Hi, the orchard hire firm we build for wants a small battery-driven tracked carrier that follows a picker by itself with the harvest crates, so both hands stay free. About 100 a year. It takes eight crates of 610 x 420 x 194 mm, which stack at 186 mm, 150 kg in all with the crates. The machine plus eight empty crates should weigh 110 kg. Loaded, keep it within 1.05 m wide, 1.55 m long and 1 m high because of the branches. Empty, it has to go through an 800 mm shed door.

The ground is soft, so stay under 15 kPa, and clear irrigation pipes of 65 mm between the tracks. It should do 3.5 km/h, cope with 15 degrees up, down and across, and turn on the spot, even on the paved yard. On a side slope the crates lean on the side with up to 400 N, and that has to hold. It runs on 48 V with 1,500 W of drive in total, for 3 hours a charge, and often leaves the charger and goes straight down the hill.

Hirers get five minutes of instruction, drive it into things and leave it in rain and mud. One broken wire or stuck contact must not keep it moving. With a dead battery one person must be able to push it empty, but it must never roll off when left alone. Battery and fuses have to be changed without unloading. We're a small frame-building shop. Whatever is too big for our tumbler gets its edges broken by hand or on a machine, so keep those pieces few.

**Design reasoning**

**What the ground and the hill ask for**

The machine will come to about 116 kg, so I size for 116 + 150 = 266 kg, or 2,610 N. On soil I take rolling drag as a tenth of the weight, 260 N. A 15 degree climb adds 2,610 x sin 15 = 675 N.

The ground pressure sets the tracks. With bought rubber belts 130 mm wide, 15 kPa needs at least 670 mm of contact. I take 882 mm between the outer wheel axles, which gives 2,610 / (2 x 0.882 x 0.13) = 11.4 kPa. More length would make turning harder. With the tracks 580 mm apart, a turn on dry paving (friction 0.8, weight on three wheel stations a side) needs about 1,060 N at each belt.

**Getting two drives between the tracks**

One 1,500 W motor with steering clutches cannot run one belt backward, so it cannot turn on the spot. I use two 750 W brushless motors, one a side. Set across the carrier, the two motors with their brakes and covers would measure 417 mm end to end before any gearbox, and there are 300 mm between the chassis rails. They lie lengthwise instead, each on a right-angle 25:1 gearbox.

If the sprocket sat at wheel height, the gearbox would hang 3 mm above the ground, since its case reaches 93 mm below its shaft. I raise the sprocket to 246 mm, above the rear of the track, and the case clears the ground by 153 mm.

Nine teeth at the belt's 60 mm pitch give a pitch radius of 86 mm. At 120 rpm that is 9 x 0.06 x 2 = 1.08 m/s. The torques for each side are:

- Level soil: 260 x 0.086 / 2 = 11 N m.
- 15 degree climb, with drag: 40 N m.
- Turn on paving: 1,060 x 0.086 + 11, about 100 N m.
- Available: 2.4 x 25 x 0.85 = 51 N m rated and 120 N m peak. The gearbox's limit is 130 N m.

At peak the belt pulls 120 / 0.086 = 1,400 N. The shaft's own bearings take that load, not the gearbox's. The 25 mm C45 shaft runs in two 6205 bearings in a turned aluminium housing, and the sprocket stands 38.5 mm beyond the outer bearing's middle. The pull bends the shaft there with 54 N m, or 35 MPa. A stay ties the housing's nose to the track frame. The sprocket is cast in ductile iron with 2 degrees of draft; its bore and keyway are machined.

**Stopping, holding and pushing**

A spring-applied 4 N m brake sits on each motor's tail. Parked loaded on 15 degrees, a side puts 29 N m on the sprocket, which is 1.2 N m at the brake. For a dead battery, a hand lever on the rear guard opens both brakes through two cables. A lever that locks open would be handier, but a hirer would leave it locked on a slope. Mine has no lock, so both brakes set when it is let go.

The stop button has two channels, each holding its own force-guided relay. The drivers' torque-off supply and the brakes run through both relays in series. Before each start the board reads back the relays and the contactor.

Going down 15 degrees on a firm path, where drag is only about 100 N, the hill gives (675 - 100) x 1.08, about 620 W at full speed, which I allow for in case the controller's limit of 0.5 m/s downhill fails. After losses in gearboxes and motors about 455 W come back, which a full pack cannot take. Each driver therefore has its own 5.6 ohm, 400 W resistor. The two stand on an upright aluminium plate behind the chassis, under a slotted shield.

**A deck that is wide in the row and narrow in the door**

Two crates side by side measure 841 mm, so the sides must move for an 800 mm door. Hinged flaps would be 247 mm wide, and they would swing into the track, whose nearest corner is about 165 mm from the hinge. Sliding wings work. Each has five 22 mm tubes in sleeves under the deck and travels 100 mm. Screws in slots stop them at both ends, and a star knob clamps them. The end guards slide in 60 mm the same way.

The fixed deck is 366 mm wide. Each crate's outer foot rests on 48 mm of ledge and angle on the wing.

For the 400 N lean I ignore the rail's middle upright. The 25 x 1.2 top bar then spans 916 mm, with 400 x 0.916 / 4 = 92 N m, or 180 MPa in S235. Each end tube of the wing takes 200 N x 206 mm = 41 N m, or 84 MPa.

**Frames, wheels and what the shop does**

At a hundred a year the frames are sawn tube and laser-cut plate, welded in jigs and powder coated. The chassis rails are 25 x 1.6 square tube. Two cross beams of 40 x 30 x 2 tube, laid flat, carry the tracks. If a dip puts a whole side's 1,305 N on one of them, it sees 166 N m, or about 70 MPa.

There are twelve wheels to a carrier. That is 1,200 a year and worth a press tool, in 2 mm S355. Their hub caps are moulded in PP for the same reason. Each pair of wheels sits on a live 20 mm axle in two 6004 bearings behind lip seals. The front pair slides in its beam, pushed out by an M12 stud, 30 mm back to fit the belt and 25 mm out to take up wear.

The battery case and lid are moulded in ASA. The volume is thin for tools, but sealing rim, hinge, latch hooks and pack guides come in two pieces. The button pod is printed in nylon, because the radio inside has to see through it.

**Following, wiring and service**

A camera would have to pick one worker out of several between leaves. A two-antenna radio in the pod ranges on a tag that the worker wears. Two ultrasonic sensors in the nose look ahead and outward, 212 mm above the ground.

The control board, contactor and converter sit in an aluminium box under the deck. Its cover lifts and draws out to the right with the deck on. The main, control and charge fuses are outside its left wall under a clip-on lid. The 48 V, 30 Ah pack holds 78 cells of size 21700 in 160 x 222 x 145 mm. The cells weigh 5.5 kg and the whole pack 8 kg. It slides out of the nose once the latch is open. Leads run in clips inside the rails, and no two of a driver's five plugs are keyed alike.

Assembly starts with the welded chassis, belly plate and resistors. Gearmotors, bearing units and track frames follow, then drivers, belts, battery case and box. The deck goes on with four M10 bolts, and pod, hand lever, fuses and the box's cover come last.

**Check against the brief**

- Eight crates, 150 kg: they fit; the deck with that load over bumps is to be tested.
- Width 910 mm, and 710 mm with the wings in: met.
- Length 1.39 m with pod and clipped-on tag: met; the bumper asked for below may add 160 mm at most. Height 890 mm with two tiers: met.
- Mass 110 kg with empty crates: missed. My estimate is 126 kg, of which tracks and drives together take about 60 kg. I see no cheap way to lose 16 kg, so I ask the buyer: will at least 130 kg do, with the additions below?
- Mean ground pressure 11.4 kPa on the level: met. Across 15 degrees, even with the machine's own weight taken at axle height, the lower belt carries 1,770 N, or 15.4 kPa: missed there, so the belts must be wider. Clearance under the cross beams is 86 mm on firm ground: met. On soil soft enough to swallow the 14 mm tread lugs 72 mm are left: met, where beams 40 mm high would leave only 62 mm. That allows the belts to sink 7 mm deeper than their lugs; whether they stay within it is to be tested.
- Speed 3.9 km/h: met by the drives; the controller holds it to the 3.5 km/h asked for. Beyond 3 degrees downhill the controller allows only 1.8 km/h: missed there. Stopping from 3.5 km/h on the level takes about 0.06 m of braking and 0.10 m of delay, all the room there is for the bumper asked for below. Its squashed thickness comes on top, so that is missed too; the distance itself is to be tested. At a grip of 0.4 the braking alone takes 0.12 m, which makes 0.22 m with the delay: missed on wet grass. So I ask the buyer: may it be longer than 1.55 m or slower than 3.5 km/h, and will 1.8 km/h do downhill?
- 15 degrees: met on torque. Across the slope, even with all the weight at the load's middle, 700 mm up, it tips only at atan(341 / 700) = 26 degrees, over the tread's outer edge. Grip on wet grass is to be tested.
- Turning on paving: within peak torque on a flat yard, for short spells only. Where a dip takes the weight off the middle wheels each belt needs 2,610 x 0.8 x 441 / 580 = 1,590 N, which makes 148 N m against the peak of 120 N m: missed there. The middle axles must sit lower than the outer ones to keep their load. How much lower, and how the beams then meet their bearing housings, is to be worked out and tested.
- Side load of 400 N: met, at 180 MPa.
- 48 V and 1,500 W: met.
- Three hours: to be tested. Driving without a pause at 3.5 km/h on the level takes 260 x 0.97 / 0.85 = 297 W at the motors' shafts and 50 W for the open brakes, the sensors and the controls. The charger stops at 53.3 V, or 4.1 V a cell, which fills the pack to about nine tenths. A 20 Ah pack would last only about 2.4 hours, even before motor losses. The 30 Ah pack's 78 cells can hold about 1,400 Wh, so they start with some 1,260 Wh, which gives 420 W for three hours. That is enough without picking stops only if motors and drivers together reach 297 / (420 - 50) = 80% efficiency.
- Downhill on a full pack: limited. At full speed I expect the resistors' thermostats to stop it after about 1 km of 15 degrees. At 0.5 m/s less than half the power comes back, so it should get further; to be tested.
- Single faults: covered by the two channels; each is to be tested alone.
- Pushing it empty: 114 N of drag plus the gearboxes, to be tested. Rolling off: met, both brakes set by themselves.
- Battery and the three fuses outside the box without unloading: met as drawn, without the bumper. Reaching the control board's own 3 A fuse with the cover drawn out is to be tested.
- Rain and mud: seals and gaskets throughout, to be tested.
- Driving into things: missed. The pod stands 57 mm and the plastic battery lid 10 mm ahead of the front guard, so they take the knock. The bumper must cover the lid, and the pod needs a bar before it.
- Following a picker between the trees, and handling it after five minutes of instruction: to be tested with hirers.
- Edges broken outside the tumbler: 16 pieces a carrier so far, nine of them tubes that need it only at their ends. The lead-in chamfers on the ten wing tubes come on top. So do other pieces, such as deck sheet, belly plate, deck beams and upper rails, which are bigger than some of the 16 but still have sharp edges in the model.

The weak spot is sensing. There is no bumper, nothing watches the flanks or the rear, and the front sensors miss what is nearer than 0.15 m or low just before a track. So it follows forward only. It backs or turns on the spot at 0.3 m/s at most, while the worker holds the tag's thumb stick. That won't do beside people, so safe running among them is missed: a pressure-sensitive bumper across the nose and both tracks, as low as the pipes and the foot of a 15 degree slope allow, must trip both stop channels. The front sensors must move so that they see past it. The bumper's shape, its mounts and the battery's way out past it are still to be worked out.

The bumper's depth must cover the loaded stopping distance and its own squashed thickness. Downhill from 1.08 m/s that is about 0.12 m of braking at a grip of 0.8, plus 0.11 m if relays and brakes take 0.1 s, and only 0.16 m of length is left. So the controller, with a tilt sensor on its board, holds it to 0.5 m/s beyond 3 degrees downhill. Even at a grip of 0.4 it then takes 0.10 m of braking and 0.05 m of delay on 15 degrees. That leaves only 0.01 m for the squashed bumper: missed on wet grass, unless the buyer allows more length or a still lower speed downhill.

The model below still lacks the bumper, the moved sensors, the lower middle axles, the wider belts, the pod's bar and the last broken edges. I won't release it for building until all six are in and the buyer has answered on the mass, the length and the speeds.

design.py (build123d, millimetres) builds the pieces and their assembly, and ends with product, the parts list, where each made piece names the folder of its shop programs. Its other words: bodies: what moves as one, the first standing still; joins: how the copies of a body hold; joints: a tree, each at 0 in the pose drawn; stops: copies that meet at the end of a range; couples: gears, screws, belts and cables; followers: pushed along until they touch; rolls: how it runs on the floor; cables: drawn only; order: each copy with the way it comes from, and how far; show: about six seconds of the product at work; along: threaded on before the wire is fixed; carries: the load of its use; yearly: how many are made in a year; spec: the ratings, loads, sizes and flows of such a product; drives: what moves each axis; tools: tool points with their payload. Part 1 of 5:

FILE: design.py
"""A tracked carrier that follows a worker with eight harvest crates. +x is the front, +y its left side."""
import math

from build123d import *


SIDES = (-1, 1)  # right, left
UP = (Align.CENTER, Align.CENTER, Align.MIN)
DOWN = (Align.CENTER, Align.CENTER, Align.MAX)
X, Y, Z = Vector(1, 0, 0), Vector(0, 1, 0), Vector(0, 0, 1)
CLEAR = {3: 3.4, 4: 4.5, 5: 5.5, 6: 6.6, 8: 9, 10: 11, 12: 13.5}  # ISO 273, medium
PITCH = {3: 0.5, 4: 0.7, 5: 0.8, 6: 1, 8: 1.25, 10: 1.5, 12: 1.75}
HEXAGON = {5: 8, 6: 10, 8: 13, 10: 16, 12: 18}
RIVET_D, RIVET_HOLE, CLINCH_HOLE, STANDOFF_HOLE, SPACER_HOLE, BUTTON_HOLE, GLAND_HOLE = 4.8, 5, 5.4, 4.2, 7.1, 22.3, 16.2
EDGE_BREAK = 0.3  # on the cut edges of pieces that are too large for the tumbler

# Rubber track 130 x 60 x 39 and the wheels that it runs on
TRACK_Y = 290
BELT_W, BELT_T, BELT_PITCH, BELT_LINKS = 130, 10, 60, 39
TREAD_H, TREAD_L, TREAD_STAGGER, HORN_H, HORN_IN, HORN_OUT, CORE_H, CORE_L = 14, 32, 12, 22, 12, 27, 6, 24
WHEEL_R, WHEEL_T, WHEEL_BEND = 72, 2, 5
WHEEL_WEB, WHEEL_SEAT, WHEEL_FACE = 30, 35, 53  # from the middle of the track
WHEEL_BOSS_R, WHEEL_BOSS_FOOT_R = 30, 41
AXLE_Z = TREAD_H + BELT_T + WHEEL_R
REAR_X, MID_X, FRONT_X = -452, -6, 430
DRIVE_X, DRIVE_Z, TEETH = -320, 246, 9
PITCH_R = TEETH * BELT_PITCH / (2 * math.pi)

# Wheel station: a live axle in two bearings 6004-2RS, each behind a grease-packed double-lip seal
AXLE_D, AXLE_HALF, AXLE_COLLAR_D, AXLE_COLLAR, END_TAP, END_TAP_DEPTH, END_DRILL_DEPTH = 20, 36.5, 25, 7.5, 8, 18, 22
SEAT_FIT, SLIP_FIT = 0.01, -0.02  # on a shaft's diameter: k6 under a bearing, g6 beside it
WHEEL_BEARING = (20, 27, 42, 12)  # bore, inner ring, outside, width
WHEEL_CLIP = (44.5, 1.75, 1.85, 4.1)  # DIN 472: groove, ring, groove's width, ring's breadth
HOUSING_D, HOUSING_HALF = 52, 29
HUB_START = AXLE_COLLAR + WHEEL_BEARING[3]
HUB_TIP_D, HUB_LEAD, HUB_NOSE_D, HUB_D, HUB_BORE, WHEEL_HOLE = 26, 3.5, 30, 54, 20.1, 20.2
CLAMP_D, CLAMP_NECK_D, CLAMP_T, CLAMP_NECK = 42, 38, 5, 2.5
CLAMP_Y, LOCK_WASHER, MOTOR_WASHER = WHEEL_SEAT + WHEEL_T, (8.4, 13, 0.8), (6.4, 10, 0.7)
CAP_D, CAP_H, CAP_WALL, CAP_CROWN, CAP_SHOULDER, CAP_BEAD = 46, 14, 1.6, 3, 6, 0.5

# Track frame
BEAM, BEAM_WALL, REAR_BEAM_WALL, BEAM_END_X = 50, 2, 1.6, 365  # the front beam's bore guides the slider
SLIDER, SLIDER_WALL, SLIDER_START_X, TENSION_RANGE = 45, 2, 231, (-30, 25)  # 59 of slack to fit the track, 49 of take-up
CROSS_XS, FRAME_BOLT_STEP = (-212, 232), 80
FRAME_BOLT_XS = [x + e * FRAME_BOLT_STEP / 2 for x in CROSS_XS for e in SIDES]
CRUSH_D, CRUSH_HOLE, CRUSH_L, CRUSH_SLOT = 16, 16.2, 49.6, 17.5
LUG_T, LUG_W, LUG_FOOT, TENSION_Z, TENSION_LUG_X, PUSH_LUG_X = 12, 26, 36, 141, 325, 402
STUD_L, TENSION_NUT = 130, 10.8
STUD_HOLE = 14.5  # ISO 273, coarse: the stud floats in the tension lug and follows the slider's play
TENSION_NUT_XS = (TENSION_LUG_X + LUG_T + TENSION_NUT, TENSION_LUG_X + LUG_T, PUSH_LUG_X - TENSION_NUT)  # the lock nut, jammed on the tension nut ahead of the lug, and the stud's jam nut
SKID_D, SKID_Z, SKID_FLAT, SKID_RAMP, SKID_ANGLE, SKID_BEND = 14, 42, 250, 28, 30, 30
WEB_T, WEB_H, WEB_END_H, WEB_FOOT, WEB_TOP = 6, 12, 4, 240, 200  # it stiffens the skid and lifts the bracket clear of the guide horns
BRACKET_T, BRACKET_BEND, BRACKET_L, BRACKET_TOP, BRACKET_TOE = 6, 8, 150, 114, 12  # about 115 MPa with 1080 N on one end of the skid
BRACKET_CREST, BRACKET_CREST_R = 7, 25
PLATE_T = 6
STAY_BOLT_XS, STAY_BOLT_Z, STAY_Y, STAY_EDGE, STAY_R = (-328, -283), 139, 264, 14, 43

# Drive
SPROCKET_ROOT_R, SPROCKET_TIP_R, SPROCKET_RIM_R, SPROCKET_W, TOOTH_ROOT, TOOTH_TIP = 74.9, 88, 63, 18, 24, 11
SPOKES, SPOKE_W, SPROCKET_HUB_D, SPROCKET_HUB_IN, SPROCKET_HUB_OUT, DRAFT = 3, 15, 44, 19, 33, 2
SHAFT_D, SHAFT_COLLAR_D, SHAFT_START, SHAFT_END = 25, 30, -92, 141  # lengths from the drive plate's outer face
KEY_W, KEY_H, KEY_L, KEY_DEPTH, KEY_HUB_DEPTH, KEY_ZS = 8, 7, 40, 4, 3.3, (-48, 116)  # DIN 6885
DRIVE_BEARING, DRIVE_CLIP, DRIVE_BEARING_ZS = (25, 33.6, 52, 15), (55, 2, 2.15, 4.7), (5, 63)  # 6205, sealed; DIN 472
PILOT_D, PILOT_H, FLANGE_D, FLANGE_T, FLANGE_PCD = 70, 2.5, 108, 12, 85  # face of a size 050 gearbox
BARREL_D, NOSE_D, NOSE_Z, NOSE_END, LIP_D = 68, 62, 82, 89, 44
SEAL_D, SEAL_W, SEAL_Z, SLEEVE_D, SLEEVE_BORE = 47, 7, 81.5, 30, 25.05
SLEEVE_Z = DRIVE_BEARING_ZS[1] + DRIVE_BEARING[3]
RATIO, GEARBOX_W, GEARBOX_HALF, GEARBOX_DROP, GEARBOX_NOSE, HOLLOW_D, HOLLOW_L = 25, 85, 60, 50, 80, 35, 92
MOTOR, MOTOR_L, MOTOR_PCD, MOTOR_FLANGE, MOTOR_SHAFT_D, MOTOR_TAIL_D, SHIELD_D, SHIELD_T = 86, 135, 100, 10, 14, 11, 88, 24
LAND_D, LAND_T = 92, 10  # the end shield's step that takes the cover's screws
BRAKE_D, BRAKE_L, BRAKE_PCD, BRAKE_DISC, BRAKE_HUB_D, BRAKE_HUB_L = 87, 36.3, 72, 6, 24, 18
ENCODER_D, ENCODER_L, ENCODER_PCD = 40, 16, 48
TAIL_T, TAIL_L, TAIL_BEND, TAIL_PLAY, TAIL_GAP, TAIL_SCREW = 1.5, 96, 8, 0.6, 0.7, 6
TAIL_CONE_Z, TAIL_LEAD, TAIL_BLEND = 79, 20, 6  # the mouth and its screw holes pass 1.5 clear of the O-ring, and a cone leads the ring into the bore
O_RING_D, O_RING_CORD, O_RING_FITTED, O_RING_GROOVE, O_RING_Z = 84, 2.5, 2, 3.3, MOTOR_L - 3.5  # from the motor's flange
RELEASE_AT, RELEASE_D, RELEASE_CAM_Z, RELEASE_Z, RELEASE_SQUARE, RELEASE_STUD, RELEASE_HOLE = (0, 26), 8, 25, 80, 5.5, 13, 12  # the brake's hand release, from the brake's foot
RELEASE_L, RELEASE_W, RELEASE_T, RELEASE_TURN = 50, 16, 3, 20
TAIL_R, MOUTH_R, TAIL_SCREW_Z = (SHIELD_D + TAIL_PLAY) / 2, (LAND_D + TAIL_PLAY) / 2, MOTOR_L - SHIELD_T + TAIL_SCREW
THIRDS = (90, 210, 330)

# Chassis
CROSS, CROSS_H, CROSS_WALL, END_PLATE_L = 40, 30, 2, 110  # laid flat, with its top CROSS / 2 above the outer axles
RAIL, RAIL_WALL, RAIL_IN = 25, 1.6, 150
LIGHT_WALL = 1.2  # of the short tubes that no bolt squeezes: cross tubes, bearers, deck ties and under tubes
RAIL_Y, PLATE_Y = RAIL_IN + RAIL / 2, RAIL_IN + RAIL
CHASSIS_Y = PLATE_Y + PLATE_T
LOWER_Z, UPPER_Z = AXLE_Z + (CROSS + RAIL) / 2, 347.5
CHASSIS_REAR_X, POST_X, NOSE_X = -395, 367.5, 520
LOWER_TOP, UPPER_TOP = LOWER_Z + RAIL / 2, UPPER_Z + RAIL / 2
EAR_XS, EAR_Z, EAR_R, EAR_T, EAR_HALF, EAR_TOP = (-349, 434), 380, 17, 4, 52, 500
DRIVE_PLATE_FRONT_X, DRIVE_WINDOW = -255, (70, 34, 168)
FRONT_PLATE_T, FRONT_PLATE_ZS, CABLE_HOLE = 1.5, (170, 332), 20
GUSSET_OUTLINE = ((355, 214), (372, 214), (382, 259), (467, 350), (467, 372))
DRIVER_X, DRIVER_Z, DRIVER_L, DRIVER_H, DRIVER_FOOT, DRIVER_T, DRIVER_HOLES = 189, 277, 178, 110, 5, 27, (164, 80)
DRIVER_PLATE_T, DRIVER_PLATE_X, DRIVER_PLATE_Z = 2, 90, 205
DRIVER_Y = RAIL_IN + 3  # the plate's outer face, where the rounded corners of rail and post end
DRIVER_SOCKETS = {"Motor": (-56, 23, 0), "Supply": (-20, 23, 180), "Resistor": (11, 12, 45), "Encoder": (36, 12, 135), "Bus": (61, 12, 270)}  # place, thread, angle of the key
STUB_L, STUB_Z, STUB_WALL, STUB_GRIP, STUB_KEY = 10, 14.5, 2, 9, 1.5
ELBOW = {23: (27, 24, 32, 55), 12: (15, 14, 22, 37)}  # an angled plug's coupling nut and body, and its drop and reach from the socket's mouth
BELLY_XS, BELLY_T, BELLY_RIVET_XS = (-187, 207), 2, (-170, 10, 190)
REAR_TUBE_X = CHASSIS_REAR_X + 0.7 * RAIL
UPPER_CLIP_XS, LOWER_CLIP_XS = (44, 234), (40, 130)  # bolts through the rails
CLIP_D, CLIP_W, CLIP_T, CLIP_BEND, CLIP_HOLE, CLIP_REACH, CLIP_END, WASHER_M5 = 13, 12, 1.4, 1, 5.3, 14.5, 20.5, (5.3, 10, 1)
CRADLE_T, CRADLE_X, CRADLE_EAR_X, CRADLE_EAR_W, CRADLE_BOLT_Z, CRADLE_EAR_TOP = 3, 430, 465, 40, 220, 232
CRADLE_Y, CRADLE_Z, BEARER_Y = 99.4, LOWER_TOP + RAIL, 80
NOSE_POST_ZS = (100, 230)
SONAR_D, SONAR_HOLE, SONAR_Z, SONAR_L, SONAR_FACE, SONAR_SLANT, SONAR_NUT = 18, 18.5, 212, 55, 15, 25, 4  # one in each nose post
GEARBOX_Y = PLATE_Y - GEARBOX_W / 2
MOTOR_X, MOTOR_Z = DRIVE_X + GEARBOX_NOSE, DRIVE_Z - GEARBOX_DROP
BRAKE_X = MOTOR_X + MOTOR_L

# Brake resistors: one for each driver, on an upright heat plate behind the chassis, under a vented shield
RESISTOR, RESISTOR_STEP, RESISTOR_EAR, RESISTOR_EAR_T = (265, 60, 30), 80, 15, 3
HEAT_W, HEAT_H, HEAT_T, HEAT_GAP, HEAT_BOLT_Y = 280, 240, 3, 10, 60  # spacers leave the gap before and behind the plate
HEAT_X, HEAT_Z = REAR_TUBE_X - RAIL / 2 - HEAT_GAP, (LOWER_Z + UPPER_Z) / 2
HOOD_W, HOOD_H, HOOD_DEPTH, HOOD_T, LEAD_HOLE = 295, 176, 45, 1.5, 12
VENT_W, VENT_L, VENT_STEP, VENTS, DRAIN_L, DRAIN_STEP, DRAINS = 8, 64, 18, 14, 48, 60, 4

# Brake release: a hand lever on the rear guard holds both brakes open through two cables, for as long as it is squeezed
HAND_Y, HAND_LEAN, HAND_TURN, HAND_PIVOT, HAND_ARM, HAND_L, HAND_T, HAND_BALL = 100, 20, 30, (10, -26), 33, 120, 10, 6
PERCH_W, PERCH_BACK, PERCH_HEEL, SADDLE_L, SADDLE_W, SADDLE_H, SADDLE_EAR, SADDLE_GAP, SADDLE_SCREW = 18, -22, -5, 20, 52, 17, 6, 1, 21
SHEATH_D, SHEATH_BEND, WIRE_D, ANCHOR_HEAD, ADJUSTER_L, ADJUSTER_HEAD, THIN_NUT = 5, 45, 1.6, 7, 30, 12, 3
WIRE_X, WIRE_Z = BRAKE_X + RELEASE_Z - ANCHOR_HEAD / 2, MOTOR_Z + RELEASE_AT[1] + RELEASE_L
HANGER_T, HANGER_HALF, HANGER_FOOT, HANGER_TOP, HANGER_BACK, HANGER_TOE = 3, 83, 24, 60, 16, 12
GUIDE_CLIP_Y, POST_TIE_Z = -14.5, 545

# Control box: a welded tray whose rim presses into a foam gasket in the cover
SHEET_T, BOX_XS, BOX_Y, BOX_TOP, COVER_FOOT, COVER_LIP = 2, (-115, 190), 180, 435, 366, 12
COVER_Y = 202  # it is lifted off the rim and drawn out to the right; on the left it roofs key switch and charge socket
BOX_GASKET_W, FOAM_T, FOAM_FITTED = 10, 6, 4
SPACER_L, FLOOR_Z, RIM_Z = SHEET_T + FOAM_FITTED, UPPER_TOP + SHEET_T, BOX_TOP - SHEET_T - FOAM_FITTED
TRAY_Y, TRAY_XS = BOX_Y - SPACER_L, (BOX_XS[0] + 10, BOX_XS[1] - 10)
BOX_GASKET_XS, BOX_GASKET_YS = (BOX_XS[0] + 2 * SHEET_T, BOX_XS[1] - 2 * SHEET_T), (2 * SHEET_T - BOX_Y, TRAY_Y + SHEET_T + BOX_GASKET_W)
BOX_SCREW_XS, BOX_SCREW_Z, TRAY_RIVET_XS = (-85, 70), 391, (-60, 140)
ROOF_SCREWS = [(x, COVER_Y - 8) for x in (-90, 37.5, 165)]
KEY_X, CHARGE_X, PANEL_Z = 25, -35, 397
BOARD_AT, BOARD_SIZE, BOARD_T, BOARD_HOLES, STANDOFF_H = (-45, -95), (110, 100), 1.6, (100, 90), 10
BOARD_Z = UPPER_TOP + STANDOFF_H
BOARD_PLUGS = {"J1": (-28, 42), "J2": (-2, 43), "J7": (20, 43), "J3": (47, -31), "J5": (47, -18), "J4": (47, 0), "J9": (47, 18), "J6": (47, 31)}
SIGNAL_SOCKETS = [(62, -124 + 28 * k) for k in range(5)]  # right driver, right sonar, pod, left sonar, left driver; each kind has its own coding
SOCKET_FACE, SOCKET_TAIL, PLUG_REACH, PLUG_L = 4, 19, 8.5, 55  # M12 A, IEC 61076-2-101
TIE_W, TIE_T, TIE_CABLE_D, POD_TIE_YS, UNDER_TIE_Y, SONAR_TIE_X, LEAD_TIE_XS = 4.8, 1.3, 6, (-70, -48), -45, 436, (-235, -144)
POWER_GLANDS = [(159, y) for y in (-45, 0, 45)]  # right driver, battery, left driver
GLAND = {16: (19, 23, 8, 10, 22, 5), 20: (25, 27, 9, 13, 26, 6)}  # spanner, height, thread, bore, locknut's spanner and height
UNITS = {"block": ((93, 0), (26, 116, 22)), "contactor": ((25, 5), (44, 44, 32)), "converter": ((-60, 50), (74, 74, 32)), "precharge": ((120, -112), (40, 36, 24))}
UNIT_EAR, UNIT_EAR_T = 7, 3
FUSE_X, FUSE_Z, FUSE_BACK, FUSE_FLANGE, FUSE_SCREW_STEP, FUSE_COLLAR, FUSE_WALL = 115, 395, (70, 28, 20), (104, 44), 92, (76, 36, 15), 2  # its lid is outside the tray's left wall
MIDI_X, MIDI_STEP, MIDI_T, MINI_XS, MINI = -11, 30, 0.8, (19, 28), (3.8, 10.9, 8.8)  # ISO 8820-5 SF 30 and ISO 8820-3 type F

# Battery case, lid and latch
CASE_W, CASE_H, CASE_R, CASE_WALL, CASE_XS, MOULD_DRAFT, RIB_DRAFT = 200, 260, 40, 3.5, (445, 596), 1, 0.55
CORNER_R, ROOT_R = 2, 1  # inside corners between walls, and at the roots of ribs
PAD_D, PAD_T, PAD_FITTED, FLOOR_BOLT_X, FLOOR_BOLT_Y = 18, 2, 1.7, 480, 45  # rubber washers
CASE_Z = CRADLE_Z + CRADLE_T + PAD_FITTED - 2 + CASE_H / 2
GASKET_T, GASKET_FITTED = 3, 2
LID_X, LID_FRONT_X, LID_FACE, LID_SLOPE_X, LID_FLARE, LID_BLEND = CASE_XS[1] + GASKET_FITTED, 660, (130, 218, 38), 590, (334, 306, 94), 8
PACK_W, PACK_H, PACK_XS, PACK_PLAY = 160, 222, (467, 612), 0.2
GUIDE_Y, GUIDE_Z, GUIDE_T, GUIDE_OPENS, GUIDE_STOP, GUIDE_RAMP_XS, GUIDE_RAMP = 25, 60, 3.9, 1.1, 10, (566, 588), 20
PACK_PAD, PACK_PAD_Z = (120, 16), 70  # the lid's ribs press on them and keep the pack on the guides' shoulders
SOCKET_Z, SOCKET_W, SOCKET_H, SOCKET_SCREW_Y, SOCKET_LEAD = -20, 36, 24, 28, 6  # off centre, so that the pack mates one way up only
POCKET_DEPTH, POCKET_PLAY, POCKET_LEAD, CONTACT_D, CONTACT_Y, CONTACT_L = 20, 1, 3, 6, 9, 13
SEAM_LUG_Z, SEAM_LUG_L, SEAM_LUG_H = 71, 38, 4
HINGE_AT, HINGE_R, HINGE_ZS, LUG_RIB, LID_OPENS, PIN_D, PIN_RUN, PIN_L = (597, 107), 6, (-65, 65), 3.5, 90, 4, 4.3, 30
PIN_LUG, LUG_PLAY, PIN_RIDGE = PIN_L / 4, 0.3, 0.12  # two of the lid's lugs grip each pin's ridged middle
LEVER_AT, BAIL_AT, CATCH_AT, CATCH_ZS, LATCH_OPENS = (612, -104), (636, -99), (551, -106.5), (-28, -9, 9, 28), 75
LEVER_HALF, LEVER_GRIP_HALF, LEVER_SLOT, LEVER_END_X, RECESS_HALF, RECESS_Y, RECESS_X = 30, 38, 6.5, 655, 43, -91, LID_X + CASE_WALL
BAIL_D, BAIL_HALF, BAIL_BEND, BAIL_TOE = 2.5, 35, 4.5, 14

# Deck
DECK_Z, DECK_SHEET_T, DECK_BEAM, DECK_WALL, DECK_HALF = 510, 2.5, 35, 1.6, 505
SHIM = 2  # washers between chassis and ears, picked to take up the weldments' scatter
DECK_Y = CHASSIS_Y + SHIM
DECK_BEAM_Y, DECK_BEAM_Z = DECK_Y - DECK_BEAM / 2, DECK_Z - DECK_SHEET_T - DECK_BEAM / 2
TIE_XS, TIE_RIVET_Y = (-420, 0, 420), 100
WING_X, WING_STEP, WING_TRAVEL = -65, 212, 100
WING_XS = [WING_X + k * WING_STEP for k in range(-2, 3)]
WING_Z, WING_TUBE_D, WING_TUBE_WALL, WING_TUBE_YS = 459, 22, 1.6, (103, 408)
DECK_SLEEVE_D, DECK_SLEEVE_WALL, DECK_SLEEVE_HALF, WING_LEAD = 27, 1.5, 245, 1  # a wing is welded with its tubes in their sleeves
ANGLE, ANGLE_T, ANGLE_BEND, ANGLE_Y, ANGLE_FOOT, ANGLE_HALF, ANGLE_NOTCH = 40, 2, 3, 390, 460, 462, 22.2
WING_GUSSET_T, GUSSET_FOOT, GUSSET_RELIEF, LASHING_AT = 3, 14, 3, (20, 12)
LEDGE_W, LEDGE_T = 35, 2  # the crates' inner bearing, on a rib over each tube
TUBE_D, TUBE_WALL, UPRIGHT_WALL, GUARD_WALL, TOP_BAR_Z = 25, 1.2, 1.6, 1.6, 665
SIDE_RAIL_HALF, SIDE_RAIL_BEND, SIDE_RAIL_FOOT, UPRIGHT_FOOT, COPE_DEPTH = 458, 50, 472, 492, 6
SIDE_RAIL_Y = ANGLE_Y + ANGLE + TUBE_D / 2
WING_KNOB_Y, WING_STOP_Y, END_STOP_X, STOP_SLOT, WELD_NUT_W, WELD_NUT_H = 230, 120, 335, 8, 11, 5
END_KNOB_XS = (265, 435)  # front and rear, each with finger room between ears and sleeves
END_SLIDER, END_SLIDER_X, END_TRAVEL = 30, 255, 60  # the rear frame is like the front one
GUARD_X, GUARD_HALF, GUARD_BEND, GUARD_FOOT, END_TUBE_Z = 638, 298, 38, 478, 505
GUARD_SOCKET_D, GUARD_SOCKET_WALL, GUARD_SOCKET_ZS, GUARD_SCREW_Z, POST_SOCKET_ZS = 29, 1.5, (475, 523), 490, (511, 528)
UNDER_X, UNDER_HALF, UNDER_HOLE_Y = 580, 258, 228
UNDER_Z = DECK_BEAM_Z - END_SLIDER / 2 - WING_TUBE_D / 2
GRIP_D, GRIP_YS = 32, (68, 250)

# Button pod, from the middle of the guard's top bar
POD_W, POD_WALL, POD_SLOPE, POD_TOP, POD_PANEL, POD_LIP, POD_BACK, POD_BOTTOM = 130, 3, 29, 19, 80, 34, -17, -66
POD_KNEE, POD_FOOT_W, POD_FOOT_X = -43, 60, 32  # it narrows toward the post
POD_BUTTON_AT, POD_BUTTON_Y, POD_LAMP_AT, POD_LAMP_STEP = 43, 33, 70, 14
POD_SCREWS, POD_CABLE_AT, POD_PLAY = [(e * y, z) for e in SIDES for y, z in ((57, -24), (30, -54))], (21, 0), 0.6
BUSH_HOLE, BUSH_FLATS, BUSH_PANEL = 11.1, 10, 2.4
POD_ARCH = 117  # the wall is thickened to an arch over the top bar
POD_BEAD = 1.5  # sealant round the tubes
RADIO = (60, 18, 6)
TAG, TAG_Y, TAG_CLIP = (22, 56, 100), 120, 2.5  # the worker wears it; between jobs it is clipped on the rear guard

# Harvest crate
CRATE_L, CRATE_W, CRATE_H, CRATE_FOOT, CRATE_R, CRATE_INSET, CRATE_T, CRATE_GAP = 610, 420, 194, 8, 42, 14, 2.5, 1
CRATE_FLOOR_Z = 3
CRATE_BAND, CRATE_DIP, CRATE_MESH, CRATE_BAR = 31, 8, 12.25, 2.8
CRATE_SIDE_RIBS, CRATE_END_RIBS, CRATE_HANDLE = (75, 225), (50, 150), (88, 30)


# ---------------------------------------------------------------- shared shapes
def at(origin, z_dir=Z, x_dir=None):
    """A place whose z runs along z_dir."""
    z_dir = Vector(z_dir)
    return Location(Plane(origin, x_dir or (Y if abs(z_dir.X) > 0.9 else X), z_dir))


def polar(r, degrees):
    return r * math.cos(math.radians(degrees)), r * math.sin(math.radians(degrees))


def side_plane(y=0):
    """Sketches in x and z; extrudes toward -y."""
    return Plane.XZ.offset(-y)


def turned(profile):
    """A body of revolution about z through (radius, z)."""
    with BuildPart() as p:
        with BuildSketch(Plane.XZ):
            Polygon(*profile, align=None)
        revolve(axis=Axis.Z)
    return p.part


def ring(bore, d, z0, z1, edge=0):
    r0, r1 = bore / 2, d / 2
    if not edge:
        return turned([(r0, z0), (r1, z0), (r1, z1), (r0, z1)])
    inside = [(r0 + edge, z1), (r0, z1 - edge), (r0, z0 + edge), (r0 + edge, z0)] if bore else [(0, z1), (0, z0)]
    return turned([(r1 - edge, z0), (r1, z0 + edge), (r1, z1 - edge), (r1 - edge, z1), *inside])


def square_tube(size, wall, x0, x1, height=None):
    """A tube along x; it is square if no height is given."""
    height = height or size
    with BuildPart() as p:
        with BuildSketch(Plane.YZ.offset(x0)):
            RectangleRounded(size, height, 2 * wall)
            RectangleRounded(size - 2 * wall, height - 2 * wall, wall, mode=Mode.SUBTRACT)
        extrude(amount=x1 - x0)
    return p.part


def round_tube(d, wall, x0, x1):
    with BuildPart() as p:
        with BuildSketch(Plane.YZ.offset(x0)):
            Circle(d / 2)
            Circle(d / 2 - wall, mode=Mode.SUBTRACT)
        extrude(amount=x1 - x0)
    return p.part


def deburred(tube):
    """A tube along x with the edges of both ends broken, inside and out."""
    ends = tube.faces().sort_by(Axis.X)
    return chamfer([*ends[0].edges(), *ends[-1].edges()], EDGE_BREAK)


def block(x0, x1, y0, y1, z0, z1):
    return Solid.make_box(abs(x1 - x0), abs(y1 - y0), abs(z1 - z0), Plane((min(x0, x1), min(y0, y1), min(z0, z1))))


def rod(d, start, way, length):
    return Solid.make_cylinder(d / 2, length, Plane(start, z_dir=way))


def bent(points, radius, d, wall=0):
    """Rod or tube along straights and bends of one radius."""
    with BuildPart() as p:
        with BuildLine() as path:
            FilletPolyline(*points, radius=radius)
        with BuildSketch(Plane(points[0], z_dir=Vector(points[1]) - Vector(points[0]))):
            Circle(d / 2)
            if wall:
                Circle(d / 2 - wall, mode=Mode.SUBTRACT)
        sweep(path=path.wire())
    return p.part


def folded(plane, points, t, width, radius=None):
    """Sheet folded along the middle line through points, width long from the plane; the inside radius is t if none is given."""
    with BuildPart() as p:
        with BuildSketch(plane):
            with BuildLine() as line:
                FilletPolyline(*points, radius=(radius or t) + t / 2)
            trace(line.edges(), line_width=t)
        extrude(amount=width)
    return p.part


def brushed(sheet, t):
    """A sheet piece with its cut edges broken on both sides, round holes apart."""
    cut_faces = sheet.faces().filter_by(lambda face: 2 * face.area < t * face.outer_wire().length)
    cut_edges = cut_faces.edges().filter_by(lambda edge: not edge.is_closed)
    return chamfer([edge for face in sheet.faces() if face not in cut_faces for edge in face.edges() if edge in cut_edges], EDGE_BREAK)


def plate(outline, t):
    with BuildPart() as p:
        extrude(outline, amount=t, dir=Z)
    return p.part


def cope(d, size):
    """How far from the middle of a round of diameter d the coped end of a tube of that size stands."""
    return math.sqrt(d ** 2 - size ** 2) / 2


def hexagon(across, z0, z1):
    with BuildPart() as p:
        with BuildSketch(Plane.XY.offset(z0)):
            RegularPolygon(across / 2, 6, major_radius=False)
        extrude(amount=z1 - z0)
        edge = min(0.06 * across, (z1 - z0) / 4)
        add(turned([(0, z0), (across / 2, z0), (0.6 * across, z0 + edge), (0.6 * across, z1 - edge), (across / 2, z1), (0, z1)]), mode=Mode.INTERSECT)
    return p.part


def shank(d, length):
    return turned([(0, 0), (d / 2, 0), (d / 2, 0.1 * d - length), (0.4 * d, -length), (0, -length)])


# ---------------------------------------------------------------- standard parts
def make_hex_bolt(d, length):
    with BuildPart() as p:
        add(hexagon(HEXAGON[d], 0, {5: 3.5, 6: 4, 8: 5.3, 10: 6.4, 12: 7.5}[d]))
        add(shank(d, length))
    return p.part


def make_cap_screw(d, length):
    head, socket = {3: (5.5, 2.5), 4: (7, 3), 5: (8.5, 4), 6: (10, 5), 8: (13, 6)}[d]
    with BuildPart() as p:
        Cylinder(head / 2, d, align=UP)
        chamfer(p.edges().sort_by(Axis.Z)[-1], 0.09 * d)
        add(shank(d, length))
        with BuildSketch(Plane.XY.offset(d)):
            RegularPolygon(socket / 2, 6, major_radius=False)
        extrude(amount=-0.55 * d, mode=Mode.SUBTRACT)
    return p.part


def make_button_screw(d, length):
    with BuildPart() as p:
        with BuildSketch(Plane.XZ):
            with BuildLine():
                Polyline((0.4 * d, 0.55 * d), (0, 0.55 * d), (0, 0), (0.95 * d, 0), (0.95 * d, 0.08 * d))
                RadiusArc((0.95 * d, 0.08 * d), (0.4 * d, 0.55 * d), -1.1 * d)
            make_face()
        revolve(axis=Axis.Z)
        add(shank(d, length))
        with BuildSketch(Plane.XY.offset(0.55 * d)):
            RegularPolygon(0.31 * d, 6, major_radius=False)
        extrude(amount=-0.33 * d, mode=Mode.SUBTRACT)
    return p.part


def make_tapping_screw(d, length):
    with BuildPart() as p:
        add(turned([(0, -length), (0.1 * d, -length), (d / 2, 0.8 * d - length), (d / 2, 0), (0.94 * d, 0), (0.94 * d, 0.45 * d), (0.64 * d, 0.83 * d), (0, 0.83 * d)]))
        with Locations((0, 0, 0.83 * d)):
            Box(d, 0.2 * d, 0.8 * d, mode=Mode.SUBTRACT)
            Box(0.2 * d, d, 0.8 * d, mode=Mode.SUBTRACT)
    return p.part


def make_nut(d, across, height, collar=0):
    with BuildPart() as p:
        add(hexagon(across, 0, height))
        if collar:
            add(turned([(0, height), (0.47 * across, height), (0.4 * across, height + collar), (0, height + collar)]))
        add(rod(d, (0, 0, 0), Z, height + collar), mode=Mode.SUBTRACT)
    return p.part


def make_washer(bore, d, t):
    return ring(bore, d, 0, t)


def make_inner_ring(bearing):
    return ring(bearing[0], bearing[1], 0, bearing[3])


def make_outer_ring(bearing):
    _, inner, d, width = bearing
    r0, r1 = inner / 2 + 0.05, d / 2 - 3
    return turned([(r0, 0.3), (r1, 0.3), (r1, 0), (d / 2, 0), (d / 2, width), (r1, width), (r1, width - 0.3), (r0, width - 0.3)])


def make_circlip(clip):
    groove, t, _, breadth = clip
    with BuildPart() as p:
        with BuildSketch():
            Circle(groove / 2)
            with Locations((0, -0.2 * breadth)):
                Circle(groove / 2 - 0.8 * breadth, mode=Mode.SUBTRACT)
            with Locations(*[(e * 6, 4.6 - groove / 2) for e in SIDES]):
                Circle(2.5)
                Circle(1.25, mode=Mode.SUBTRACT)
            Rectangle(7.2, groove, align=(Align.CENTER, Align.MAX), mode=Mode.SUBTRACT)
        extrude(amount=t)
    return p.part


def make_key():
    with BuildPart() as p:
        with BuildSketch():
            SlotOverall(KEY_L, KEY_W)
        extrude(amount=KEY_H)
    return p.part


def make_shaft_seal(shaft, bore):
    r, outer = shaft / 2, bore / 2
    return turned([(r, 0.3), (r + 1.5, 0), (outer - 0.6, 0), (outer, 0.7), (outer, SEAL_W - 0.7), (outer - 0.6, SEAL_W), (outer - 2.2, SEAL_W), (outer - 2.2, 2),
                   (r + 2.4, 2), (r + 2.6, 6.5), (r + 1.5, 6.5), (r, 5.2), (r, 4.8), (r + 1.2, 2), (r, 0.8)])


def make_blind_rivet(grip):
    r = RIVET_D / 2
    return turned([(0, 0.8), (1.5, 0.8), (1.5, 2), (3.4, 1.6), (5, 0.7), (5, 0), (r, 0), (r, -grip), (3.3, -grip), (3.5, -grip - 2), (2.6, -grip - RIVET_D), (0, -grip - RIVET_D)])


def make_clinch_nut():
    return turned([(2, -0.9), (CLINCH_HOLE / 2, -0.9), (CLINCH_HOLE / 2, 0), (3.95, 0), (3.95, 2), (2, 2)])


def make_standoff():
    return ring(3, STANDOFF_HOLE, 0, STANDOFF_H)


def make_cover_spacer():
    return ring(4, SPACER_HOLE, 0, SPACER_L)


def make_grommet(bore, hole, panel, lip):
    r = hole / 2
    return turned([(bore / 2, -lip), (r + lip, -lip), (r + lip, 0), (r, 0), (r, panel), (r + lip, panel), (r + lip, panel + lip), (bore / 2, panel + lip)])


CLIP_Z, CLIP_LEGS = CLIP_D / 2 + CLIP_T, 2 * CLIP_T + 0.2


def make_cable_clip():
    """The cable runs along y above the origin; the screw is at +x."""
    r, b, upper = (CLIP_D + CLIP_T) / 2, CLIP_BEND + CLIP_T / 2, CLIP_LEGS - CLIP_T / 2
    fall = math.degrees(math.asin((CLIP_Z - upper - b) / (r + b)))
    knee = polar(r + b, fall)[0]
    with BuildPart() as p:
        with BuildLine(Plane.XZ) as path:
            Line((CLIP_END, CLIP_T / 2), (0, CLIP_T / 2))
            CenterArc((0, CLIP_Z), r, -90, -270 - fall)
            CenterArc((knee, upper + b), b, 180 - fall, 90 + fall)
            Line((knee, upper), (CLIP_END, upper))
        with BuildSketch(Plane((CLIP_END, 0, CLIP_T / 2), Y, -X)):
            Rectangle(CLIP_W, CLIP_T)
        sweep(path=path.line)
        with Locations((CLIP_REACH, 0)):
            Cylinder(CLIP_HOLE / 2, 10, mode=Mode.SUBTRACT)
        fillet(p.edges().filter_by(Axis.Z).group_by(Axis.X)[-1], 0.4 * CLIP_W)
    return p.part


def make_grooved_pin():
    with BuildPart() as p:
        add(ring(0, PIN_D, 0, PIN_L, 0.4))
        with Locations((0, 0, PIN_L / 2)), PolarLocations(PIN_D / 2 + PIN_RIDGE - 0.3, 3, 90):
            Cylinder(0.3, 2 * PIN_LUG)
    return p.part


def make_star_knob():
    with BuildPart() as p:
        with BuildSketch(Plane.XY.offset(10)) as star:
            Circle(16)
            with PolarLocations(18, 7):
                Circle(4.8, mode=Mode.SUBTRACT)
            fillet(star.vertices(), 1.9)
        extrude(amount=11)
        with Locations((0, 0, -8)):
            Sphere(29, mode=Mode.INTERSECT)
        Cylinder(6, 10, align=UP)
        add(shank(6, 12))
    return p.part


def make_gland(d):
    across, height, thread, bore = GLAND[d][:4]
    with BuildPart() as p:
        add(hexagon(across, 0, 0.25 * height))
        add(hexagon(across, 0.29 * height, 0.64 * height))
        add(turned([(0, 1 - thread), (d / 2, 1 - thread), (d / 2, 0.64 * height), (0.48 * across, 0.64 * height), (0.46 * across, 0.85 * height), (bore / 2 + 1.2, height), (0, height)]))
        add(rod(bore, (0, 0, -thread), Z, height + thread), mode=Mode.SUBTRACT)
    return p.part


# ---------------------------------------------------------------- rubber track
def belt_path():
    """The pitch line in x and z, clockwise from the sprocket: (centre, radius, angle where it arrives, angle where it leaves) on each wheel."""
    rounds = [((DRIVE_X, DRIVE_Z), PITCH_R), ((FRONT_X, AXLE_Z), WHEEL_R + BELT_T / 2), ((REAR_X, AXLE_Z), WHEEL_R + BELT_T / 2)]
    leave = [math.degrees(math.atan2(b[1] - a[1], b[0] - a[0]) + math.acos((ra - rb) / math.dist(a, b))) for (a, ra), (b, rb) in zip(rounds, rounds[1:] + rounds[:1])]
    return [(c, r, leave[k] + (leave[k - 1] - leave[k]) % 360, leave[k]) for k, (c, r) in enumerate(rounds)]


def belt_outline(out):
    """The belt's loop, out from its pitch line."""
    on = lambda c, r, a: Vector(*c) + Vector(*polar(r + out, a))
    path = belt_path()
    with BuildSketch() as loop:
        with BuildLine():
            for (c, r, a0, a1), (c2, r2, a2, _) in zip(path, path[1:] + path[:1]):
                ThreePointArc(on(c, r, a0), on(c, r, (a0 + a1) / 2), on(c, r, a1))
                Line(on(c, r, a1), on(c2, r2, a2))
        make_face()
    return loop.sketch


def belt_places(shift):
    """A place on each link, shift along the belt from its sprocket hole: x along the belt, z outward."""
    path, runs = belt_path(), []
    for (c, r, a0, a1), (c2, r2, a2, _) in zip(path, path[1:] + path[:1]):
        gap = Vector(*c2) + Vector(*polar(r2, a2)) - Vector(*c) - Vector(*polar(r, a1))
        runs.append((c, r, a0, r * math.radians(a0 - a1), gap.length))
    total, places = sum(arc + straight for *_, arc, straight in runs), []
    for k in range(BELT_LINKS):
        s = (runs[0][3] / 2 + k * total / BELT_LINKS + shift) % total
        for c, r, a0, arc, straight in runs:
            if s <= arc + straight:
                nx, nz = polar(1, a0 - math.degrees(min(s, arc) / r))
                out, along = Vector(nx, 0, nz), Vector(nz, 0, -nx)
                places.append(at(Vector(c[0], 0, c[1]) + out * r + along * max(s - arc, 0), out, along))
                break
            s -= arc + straight
    return places


TOOTH_ANGLE = sum(belt_path()[0][2:]) / 2  # a tooth stands in the middle of the wrap
TOOTH_WAY = Vector(polar(1, TOOTH_ANGLE)[0], 0, polar(1, TOOTH_ANGLE)[1])


def frustum(z0, l0, ys0, z1, l1, ys1):
    corners = lambda z, l, ys: Wire.make_polygon([(-l / 2, ys[0], z), (l / 2, ys[0], z), (l / 2, ys[1], z), (-l / 2, ys[1], z)])
    return Solid.make_loft([corners(z0, l0, ys0), corners(z1, l1, ys1)], ruled=True)


def make_track():
    half, skin = BELT_W / 2, BELT_T / 2
    with BuildPart() as p:
        with BuildSketch(side_plane(half)):
            add(belt_outline(skin))
            add(belt_outline(-skin), mode=Mode.SUBTRACT)
        extrude(amount=BELT_W)
        with Locations(*belt_places(0)):  # holes for the sprocket's teeth
            Box(BELT_PITCH - CORE_L - 2, 2 * HORN_IN - 1, 2 * BELT_T, mode=Mode.SUBTRACT)
        core = frustum(1 - skin, CORE_L - 2, (-HORN_IN - 2, HORN_IN + 2), -skin - CORE_H, CORE_L - 6, (-HORN_IN - 2, HORN_IN + 2))
        horns = [frustum(1 - skin, CORE_L + 2, sorted((e * HORN_IN, e * HORN_OUT)), -skin - HORN_H, 10, sorted((e * (HORN_IN + 1), e * (HORN_OUT - 7)))) for e in SIDES]
        core = core.fuse(*horns)
        add([place * core for place in belt_places(BELT_PITCH / 2)])
        for e in SIDES:  # the tread's lugs stand staggered, left and right
            lug = frustum(skin - 2, TREAD_L + 2, sorted((e * (half - 0.5), -e * 14)), skin + TREAD_H, TREAD_L - 14, sorted((e * (half - 14), -e * 2)))
            add([place * lug for place in belt_places(BELT_PITCH / 2 + e * TREAD_STAGGER)])
    return p.part


# ---------------------------------------------------------------- wheel station (axis along z, from the middle of the track)
def wheel_face(out, start, end):
    """Edges of the wheel's face toward the beam, or of one that lies out from it, from radius start to height end."""
    slope = math.atan2(WHEEL_SEAT - WHEEL_WEB, WHEEL_BOSS_FOOT_R - WHEEL_BOSS_R)
    shift = out * math.tan(slope / 2)
    corners = [(start, WHEEL_SEAT + out), (WHEEL_BOSS_R + shift, WHEEL_SEAT + out), (WHEEL_BOSS_FOOT_R + shift, WHEEL_WEB + out), (WHEEL_R - out, WHEEL_WEB + out), (WHEEL_R - out, end)]
    with BuildLine() as line:
        FilletPolyline(*corners, radius=[WHEEL_BEND + out, WHEEL_BEND + WHEEL_T - out, WHEEL_BEND + WHEEL_T - out])
    return line.edges()


def make_wheel():
    with BuildPart() as p:
        with BuildSketch(Plane.XZ):
            with BuildLine():
                add(wheel_face(0, WHEEL_HOLE / 2, WHEEL_FACE))
                add(wheel_face(WHEEL_T, WHEEL_HOLE / 2, WHEEL_FACE))
                Line((WHEEL_HOLE / 2, WHEEL_SEAT), (WHEEL_HOLE / 2, CLAMP_Y))
                Line((WHEEL_R, WHEEL_FACE), (WHEEL_R - WHEEL_T, WHEEL_FACE))
            make_face()
        revolve(axis=Axis.Z)
    return p.part


def make_wheel_housing():
    with BuildPart() as p:
        add(ring(WHEEL_BEARING[2], HOUSING_D, -HOUSING_HALF, HOUSING_HALF, 0.5))
        for e in SIDES:  # circlip grooves
            add(rod(WHEEL_CLIP[0], (0, 0, e * HUB_START), e * Z, WHEEL_CLIP[2]), mode=Mode.SUBTRACT)
    return p.part


def journal(d, end, seat, collar):
    """A shaft's profile from its end to its collar: a slip fit, a lead-in and the bearing's seat."""
    slip, tight = (d + SLIP_FIT) / 2, (d + SEAT_FIT) / 2
    return [(slip, end), (slip, seat + math.copysign(1, end - seat)), (tight, seat), (tight, collar)]


AXLE_PROFILE = [(AXLE_D / 2 - 0.5, AXLE_HALF), *journal(AXLE_D, AXLE_HALF - 0.5, HUB_START, AXLE_COLLAR), (AXLE_COLLAR_D / 2, AXLE_COLLAR)]


def make_wheel_axle():
    with BuildPart() as p:
        add(turned([(0, AXLE_HALF), *AXLE_PROFILE, *[(r, -z) for r, z in AXLE_PROFILE[::-1]], (0, -AXLE_HALF)]))
        for e in SIDES:
            add(at((0, 0, e * AXLE_HALF), e * Z) * tapped_end(), mode=Mode.SUBTRACT)
    return p.part


def tapped_end():
    """A blind M8 hole down from z = 0, with its drilled run-out."""
    core, deep = 3.4, END_DRILL_DEPTH
    return turned([(0, 0), (END_TAP / 2, 0), (END_TAP / 2, -END_TAP_DEPTH), (core, -END_TAP_DEPTH), (core, -deep), (0, -deep - core / math.tan(math.radians(70)))])


HUB_PROFILE = [(HUB_TIP_D / 2, HUB_START), (HUB_NOSE_D / 2, HUB_START + HUB_LEAD), (HUB_NOSE_D / 2, WHEEL_WEB), (HUB_D / 2 - 0.3, WHEEL_WEB), (HUB_D / 2, WHEEL_WEB + 0.3), (HUB_D / 2, WHEEL_SEAT)]


def make_wheel_hub():
    """Spaces the wheel from the bearing; the seal runs on its nose, and its flange shields the seal."""
    return turned([(HUB_BORE / 2, HUB_START + 0.3), (HUB_BORE / 2 + 0.3, HUB_START), *HUB_PROFILE, (HUB_BORE / 2, WHEEL_SEAT)])


CLAMP_PROFILE = [(CLAMP_NECK_D / 2 - 0.3, 0), (CLAMP_NECK_D / 2, 0.3), (CLAMP_NECK_D / 2, CLAMP_NECK), (CLAMP_D / 2, CLAMP_NECK), (CLAMP_D / 2, CLAMP_T - 1), (CLAMP_D / 2 - 1, CLAMP_T)]


def make_clamp_washer():
    return turned([(CLEAR[END_TAP] / 2, 0), *CLAMP_PROFILE, (CLEAR[END_TAP] / 2, CLAMP_T)])


def cap_dome(r, z, inset):
    """Edges from the skirt at (r, z) over the shoulder to the axis."""
    top = CAP_H - inset
    with BuildLine() as line:
        FilletPolyline((r, z), (r - 0.2, top - CAP_CROWN), (CAP_D / 5, top), (0, top), radius=[CAP_SHOULDER - inset, CAP_D - inset])
    return line.edges()


def cap_inside():
    """The cap's hollow; its bead snaps under the clamp washer's rim, and is ramped both ways so that it strips off the core and can be prised off."""
    r, bead = CLAMP_D / 2 + 0.2, CLAMP_D / 2 - CAP_BEAD
    with BuildPart() as p:
        with BuildSketch(Plane.XZ):
            with BuildLine():
                Polyline((0, CAP_H - CAP_WALL), (0, 0), (r, 0), (bead, CLAMP_NECK - 1.2), (bead, CLAMP_NECK - 0.6), (r, CLAMP_NECK + 0.2))
                add(cap_dome(r, CLAMP_NECK + 0.2, CAP_WALL))
            make_face()
        revolve(axis=Axis.Z)
    return p.part


def cap_outside():
    with BuildPart() as p:
        with BuildSketch(Plane.XZ):
            with BuildLine():
                Polyline((0, CAP_H), (0, 0), (CAP_D / 2, 0))
                add(cap_dome(CAP_D / 2, 0, 0))
            make_face()
        revolve(axis=Axis.Z)
    return p.part


def cap_notch():
    """For the screwdriver that prises the cap off."""
    with BuildPart() as p:
        add(block(-CAP_D, 0, -3, 3, 0, 1))
        add(cap_outside(), mode=Mode.INTERSECT)
    return p.part


def make_hub_cap():
    with BuildPart() as p:
        add(cap_outside())
        add([cap_inside(), cap_notch()], mode=Mode.SUBTRACT)
    return p.part


# ---------------------------------------------------------------- track frame (x as in the carrier, about the line of the axles)
REAR_BEAM_XS = (REAR_X + cope(HOUSING_D, BEAM), MID_X - cope(HOUSING_D, BEAM))
FRONT_BEAM_XS = (MID_X + cope(HOUSING_D, BEAM), BEAM_END_X)
SLIDER_XS = (SLIDER_START_X, FRONT_X - cope(HOUSING_D, SLIDER))
SLIDER_SLOT_XS = [FRAME_BOLT_XS[3] - end + e * (CRUSH_SLOT - CRUSH_D) / 2 for end, e in zip(TENSION_RANGE[::-1], (1, -1))]


def track_beam(wall, xs, housings, bolts):
    with BuildPart() as p:
        add(square_tube(BEAM, wall, *xs))
        with BuildSketch(side_plane()):
            with Locations(*[(x, 0) for x in housings]):
                Circle(HOUSING_D / 2)
            with Locations(*[(x, 0) for x in bolts]):
                Circle(CRUSH_HOLE / 2)
        extrude(amount=BEAM, both=True, mode=Mode.SUBTRACT)
    return p.part


def make_rear_beam():
    return track_beam(REAR_BEAM_WALL, REAR_BEAM_XS, (REAR_X, MID_X), FRAME_BOLT_XS[:2])


def make_front_beam():
    return track_beam(BEAM_WALL, FRONT_BEAM_XS, (MID_X,), FRAME_BOLT_XS[2:])


def make_idler_slider():
    with BuildPart() as p:
        add(square_tube(SLIDER, SLIDER_WALL, *SLIDER_XS))
        with BuildSketch(side_plane()):
            with Locations((FRONT_X, 0)):
                Circle(HOUSING_D / 2)
            with Locations((sum(SLIDER_SLOT_XS) / 2, 0)):  # its ends limit the travel
                SlotCenterToCenter(SLIDER_SLOT_XS[1] - SLIDER_SLOT_XS[0], CRUSH_SLOT)
        extrude(amount=SLIDER, both=True, mode=Mode.SUBTRACT)
    return p.part


def screw_lug(seat, hole):
    with BuildPart() as p:
        with BuildSketch():
            Circle(LUG_W / 2)
            foot = AXLE_Z + seat / 2 - TENSION_Z
            Polygon((-LUG_FOOT / 2, foot), (LUG_FOOT / 2, foot), (LUG_W / 2, 0), (-LUG_W / 2, 0), align=None)
            Circle(hole / 2, mode=Mode.SUBTRACT)
        extrude(amount=LUG_T)
    return p.part


def make_tension_lug():
    return screw_lug(BEAM, STUD_HOLE)

def make_push_lug():
    return screw_lug(SLIDER, 12)  # tapped M12


def make_tension_stud():
    return turned([(0, 0), (6, 0), (6, 0.6 - STUD_L), (5.4, -STUD_L), (0, -STUD_L)])


def make_stay_lug():
    with BuildPart() as p:
        with BuildSketch() as s:
            with Locations((sum(STAY_BOLT_XS) / 2, AXLE_Z + BEAM / 2)):
                Rectangle(STAY_BOLT_XS[1] - STAY_BOLT_XS[0] + 2 * STAY_EDGE, STAY_BOLT_Z + STAY_EDGE - AXLE_Z - BEAM / 2, align=(Align.CENTER, Align.MIN))
            fillet(s.vertices().group_by(Axis.Y)[-1], 8)
            with Locations(*[(x, STAY_BOLT_Z) for x in STAY_BOLT_XS]):
                Circle(CLEAR[8] / 2, mode=Mode.SUBTRACT)
        extrude(amount=PLATE_T)
    return p.part


def make_crush_sleeve():
    return ring(CLEAR[10], CRUSH_D, -CRUSH_L / 2, CRUSH_L / 2)


SKID_RUN = SKID_BEND * math.tan(math.radians(SKID_ANGLE / 2))
SKID_X, (RAMP_X, RAMP_Z) = SKID_FLAT / 2 + SKID_RUN, polar(SKID_RAMP + SKID_RUN, SKID_ANGLE)
SKID_CORNERS = [(-SKID_X - RAMP_X, 0, RAMP_Z), (-SKID_X, 0, 0), (SKID_X, 0, 0), (SKID_X + RAMP_X, 0, RAMP_Z)]


def make_skid():
    return bent(SKID_CORNERS, SKID_BEND, SKID_D)


WEB_Z = SKID_Z + SKID_D / 2
BRACKET_Z = WEB_Z + WEB_H


def make_skid_web():
    half = [(WEB_FOOT / 2, 0), (WEB_FOOT / 2, WEB_END_H), (WEB_TOP / 2, WEB_H)]
    with BuildPart() as p:
        with BuildSketch():
            Polygon(*half, *[(-x, y) for x, y in half[::-1]], align=None)
        extrude(amount=WEB_T)
    return p.part


def bracket_crest():
    """The round rise in the middle of the bracket's top edge."""
    with BuildSketch() as s:
        with Locations((0, BRACKET_CREST - BRACKET_CREST_R)):
            Circle(BRACKET_CREST_R)
        split(bisect_by=Plane.XZ, keep=Keep.BOTTOM)
    return s.sketch


def make_skid_bracket():
    y, z = (BEAM + BRACKET_T) / 2, BRACKET_Z + BRACKET_T / 2
    with BuildPart() as p:
        add(folded(Plane.YZ.offset(-BRACKET_L / 2), [(-BRACKET_TOE, z), (y, z), (y, BRACKET_TOP)], BRACKET_T, BRACKET_L, BRACKET_BEND))
        with BuildSketch(side_plane(BEAM / 2 + BRACKET_T)), Locations((0, BRACKET_TOP)):
            add(bracket_crest())
        extrude(amount=BRACKET_T)
        for e in SIDES:
            add(rod(CLEAR[10], (e * FRAME_BOLT_STEP / 2, 0, AXLE_Z), Y, BEAM), mode=Mode.SUBTRACT)
    return p.part


# ---------------------------------------------------------------- drive (axis along z, outward)
def sprocket_casting(stock=0):
    """Rim, teeth, spokes and hub, drafted from the middle plane, with stock on the hub's ends."""
    with BuildSketch() as teeth:
        Circle(SPROCKET_ROOT_R)
        with PolarLocations(0, TEETH):
            Polygon((SPROCKET_ROOT_R - 3, -TOOTH_ROOT / 2), (SPROCKET_TIP_R, -TOOTH_TIP / 2), (SPROCKET_TIP_R, TOOTH_TIP / 2), (SPROCKET_ROOT_R - 3, TOOTH_ROOT / 2), align=None)
        fillet(teeth.vertices(), 3)
    with BuildSketch() as windows:
        Circle(SPROCKET_RIM_R)
        Circle(SPROCKET_HUB_D / 2 + 2, mode=Mode.SUBTRACT)
        with PolarLocations(0, SPOKES):
            Rectangle(SPROCKET_TIP_R, SPOKE_W, align=(Align.MIN, Align.CENTER), mode=Mode.SUBTRACT)
        fillet(windows.vertices(), 9)
    lean, r = math.tan(math.radians(DRAFT)), SPROCKET_HUB_D / 2
    low, high = SPROCKET_HUB_IN + stock, SPROCKET_HUB_OUT + stock
    with BuildPart() as p:
        extrude(teeth.sketch, amount=SPROCKET_W / 2, taper=DRAFT)
        for window in windows.faces():
            extrude(window, amount=SPROCKET_W / 2, taper=-DRAFT, mode=Mode.SUBTRACT)
        mirror(about=Plane.XY)
        add(turned([(0, -low), (r - lean * low, -low), (r, 0), (r - lean * high, high), (0, high)]))
    return p.part


def keyed_bore(z0, z1):
    with BuildPart() as p:
        with BuildSketch(Plane.XY.offset(z0)):
            Circle(SHAFT_D / 2)
            Rectangle(SHAFT_D / 2 + KEY_HUB_DEPTH, KEY_W, align=(Align.MIN, Align.CENTER))
        extrude(amount=z1 - z0)
    return p.part


def make_sprocket():
    with BuildPart() as p:
        add(sprocket_casting())
        add(keyed_bore(-SPROCKET_HUB_IN, SPROCKET_HUB_OUT), mode=Mode.SUBTRACT)
    return p.part


COLLAR_ZS = (DRIVE_BEARING_ZS[0] + DRIVE_BEARING[3], DRIVE_BEARING_ZS[1])
SHAFT_PROFILE = [(SHAFT_D / 2 - 1, SHAFT_END), *journal(SHAFT_D, SHAFT_END - 1, SLEEVE_Z, COLLAR_ZS[1]), (SHAFT_COLLAR_D / 2, COLLAR_ZS[1]),
                 (SHAFT_COLLAR_D / 2, COLLAR_ZS[0]), *journal(SHAFT_D, SHAFT_START + 1, DRIVE_BEARING_ZS[0], COLLAR_ZS[0])[::-1], (SHAFT_D / 2 - 1, SHAFT_START)]


def make_drive_shaft():
    with BuildPart() as p:
        add(turned([(0, SHAFT_END), *SHAFT_PROFILE, (0, SHAFT_START)]))
        with BuildSketch(Plane.YZ.offset(SHAFT_D / 2 - KEY_DEPTH)):
            with Locations(*[(0, z) for z in KEY_ZS]):
                SlotOverall(KEY_L, KEY_W, rotation=90)
        extrude(amount=KEY_DEPTH, mode=Mode.SUBTRACT)
        add(Pos(0, 0, SHAFT_END) * tapped_end(), mode=Mode.SUBTRACT)
    return p.part


SLEEVE_L = TRACK_Y - SPROCKET_HUB_IN - CHASSIS_Y - SLEEVE_Z


def make_seal_sleeve():
    return ring(SLEEVE_BORE, SLEEVE_D, 0, SLEEVE_L, 0.5)


FLANGE_HOLES = [polar(FLANGE_PCD / 2, 45 + 90 * k) for k in range(4)]
HOUSING_OUTSIDE = [(PILOT_D / 2 - 0.55, -PILOT_H), (PILOT_D / 2 - 0.05, 0.5 - PILOT_H), (PILOT_D / 2 - 0.05, 0), (FLANGE_D / 2 - 0.5, 0), (FLANGE_D / 2, 0.5), (FLANGE_D / 2, FLANGE_T - 0.5),
                   (FLANGE_D / 2 - 0.5, FLANGE_T), (BARREL_D / 2, FLANGE_T), (BARREL_D / 2, NOSE_Z), (NOSE_D / 2, NOSE_Z), (NOSE_D / 2, NOSE_END - 0.5), (NOSE_D / 2 - 0.5, NOSE_END)]
SEAL_BORE = [(SEAL_D / 2 + 0.5, NOSE_END), (SEAL_D / 2, NOSE_END - 0.5), (SEAL_D / 2, SEAL_Z), (LIP_D / 2, SEAL_Z)]
BEARING_BORE = [(DRIVE_BEARING[2] / 2 + 0.5, -PILOT_H), (DRIVE_BEARING[2] / 2, 0.5 - PILOT_H), (DRIVE_BEARING[2] / 2, SLEEVE_Z), (LIP_D / 2, SLEEVE_Z)]


def make_bearing_housing():
    with BuildPart() as p:
        add(turned([*HOUSING_OUTSIDE, *SEAL_BORE, *BEARING_BORE[::-1]]))
        add(rod(DRIVE_CLIP[0], (0, 0, DRIVE_BEARING_ZS[0]), -Z, DRIVE_CLIP[2]), mode=Mode.SUBTRACT)
        with Locations(*FLANGE_HOLES):
            Cylinder(CLEAR[8] / 2, FLANGE_T, align=UP, mode=Mode.SUBTRACT)
    return p.part
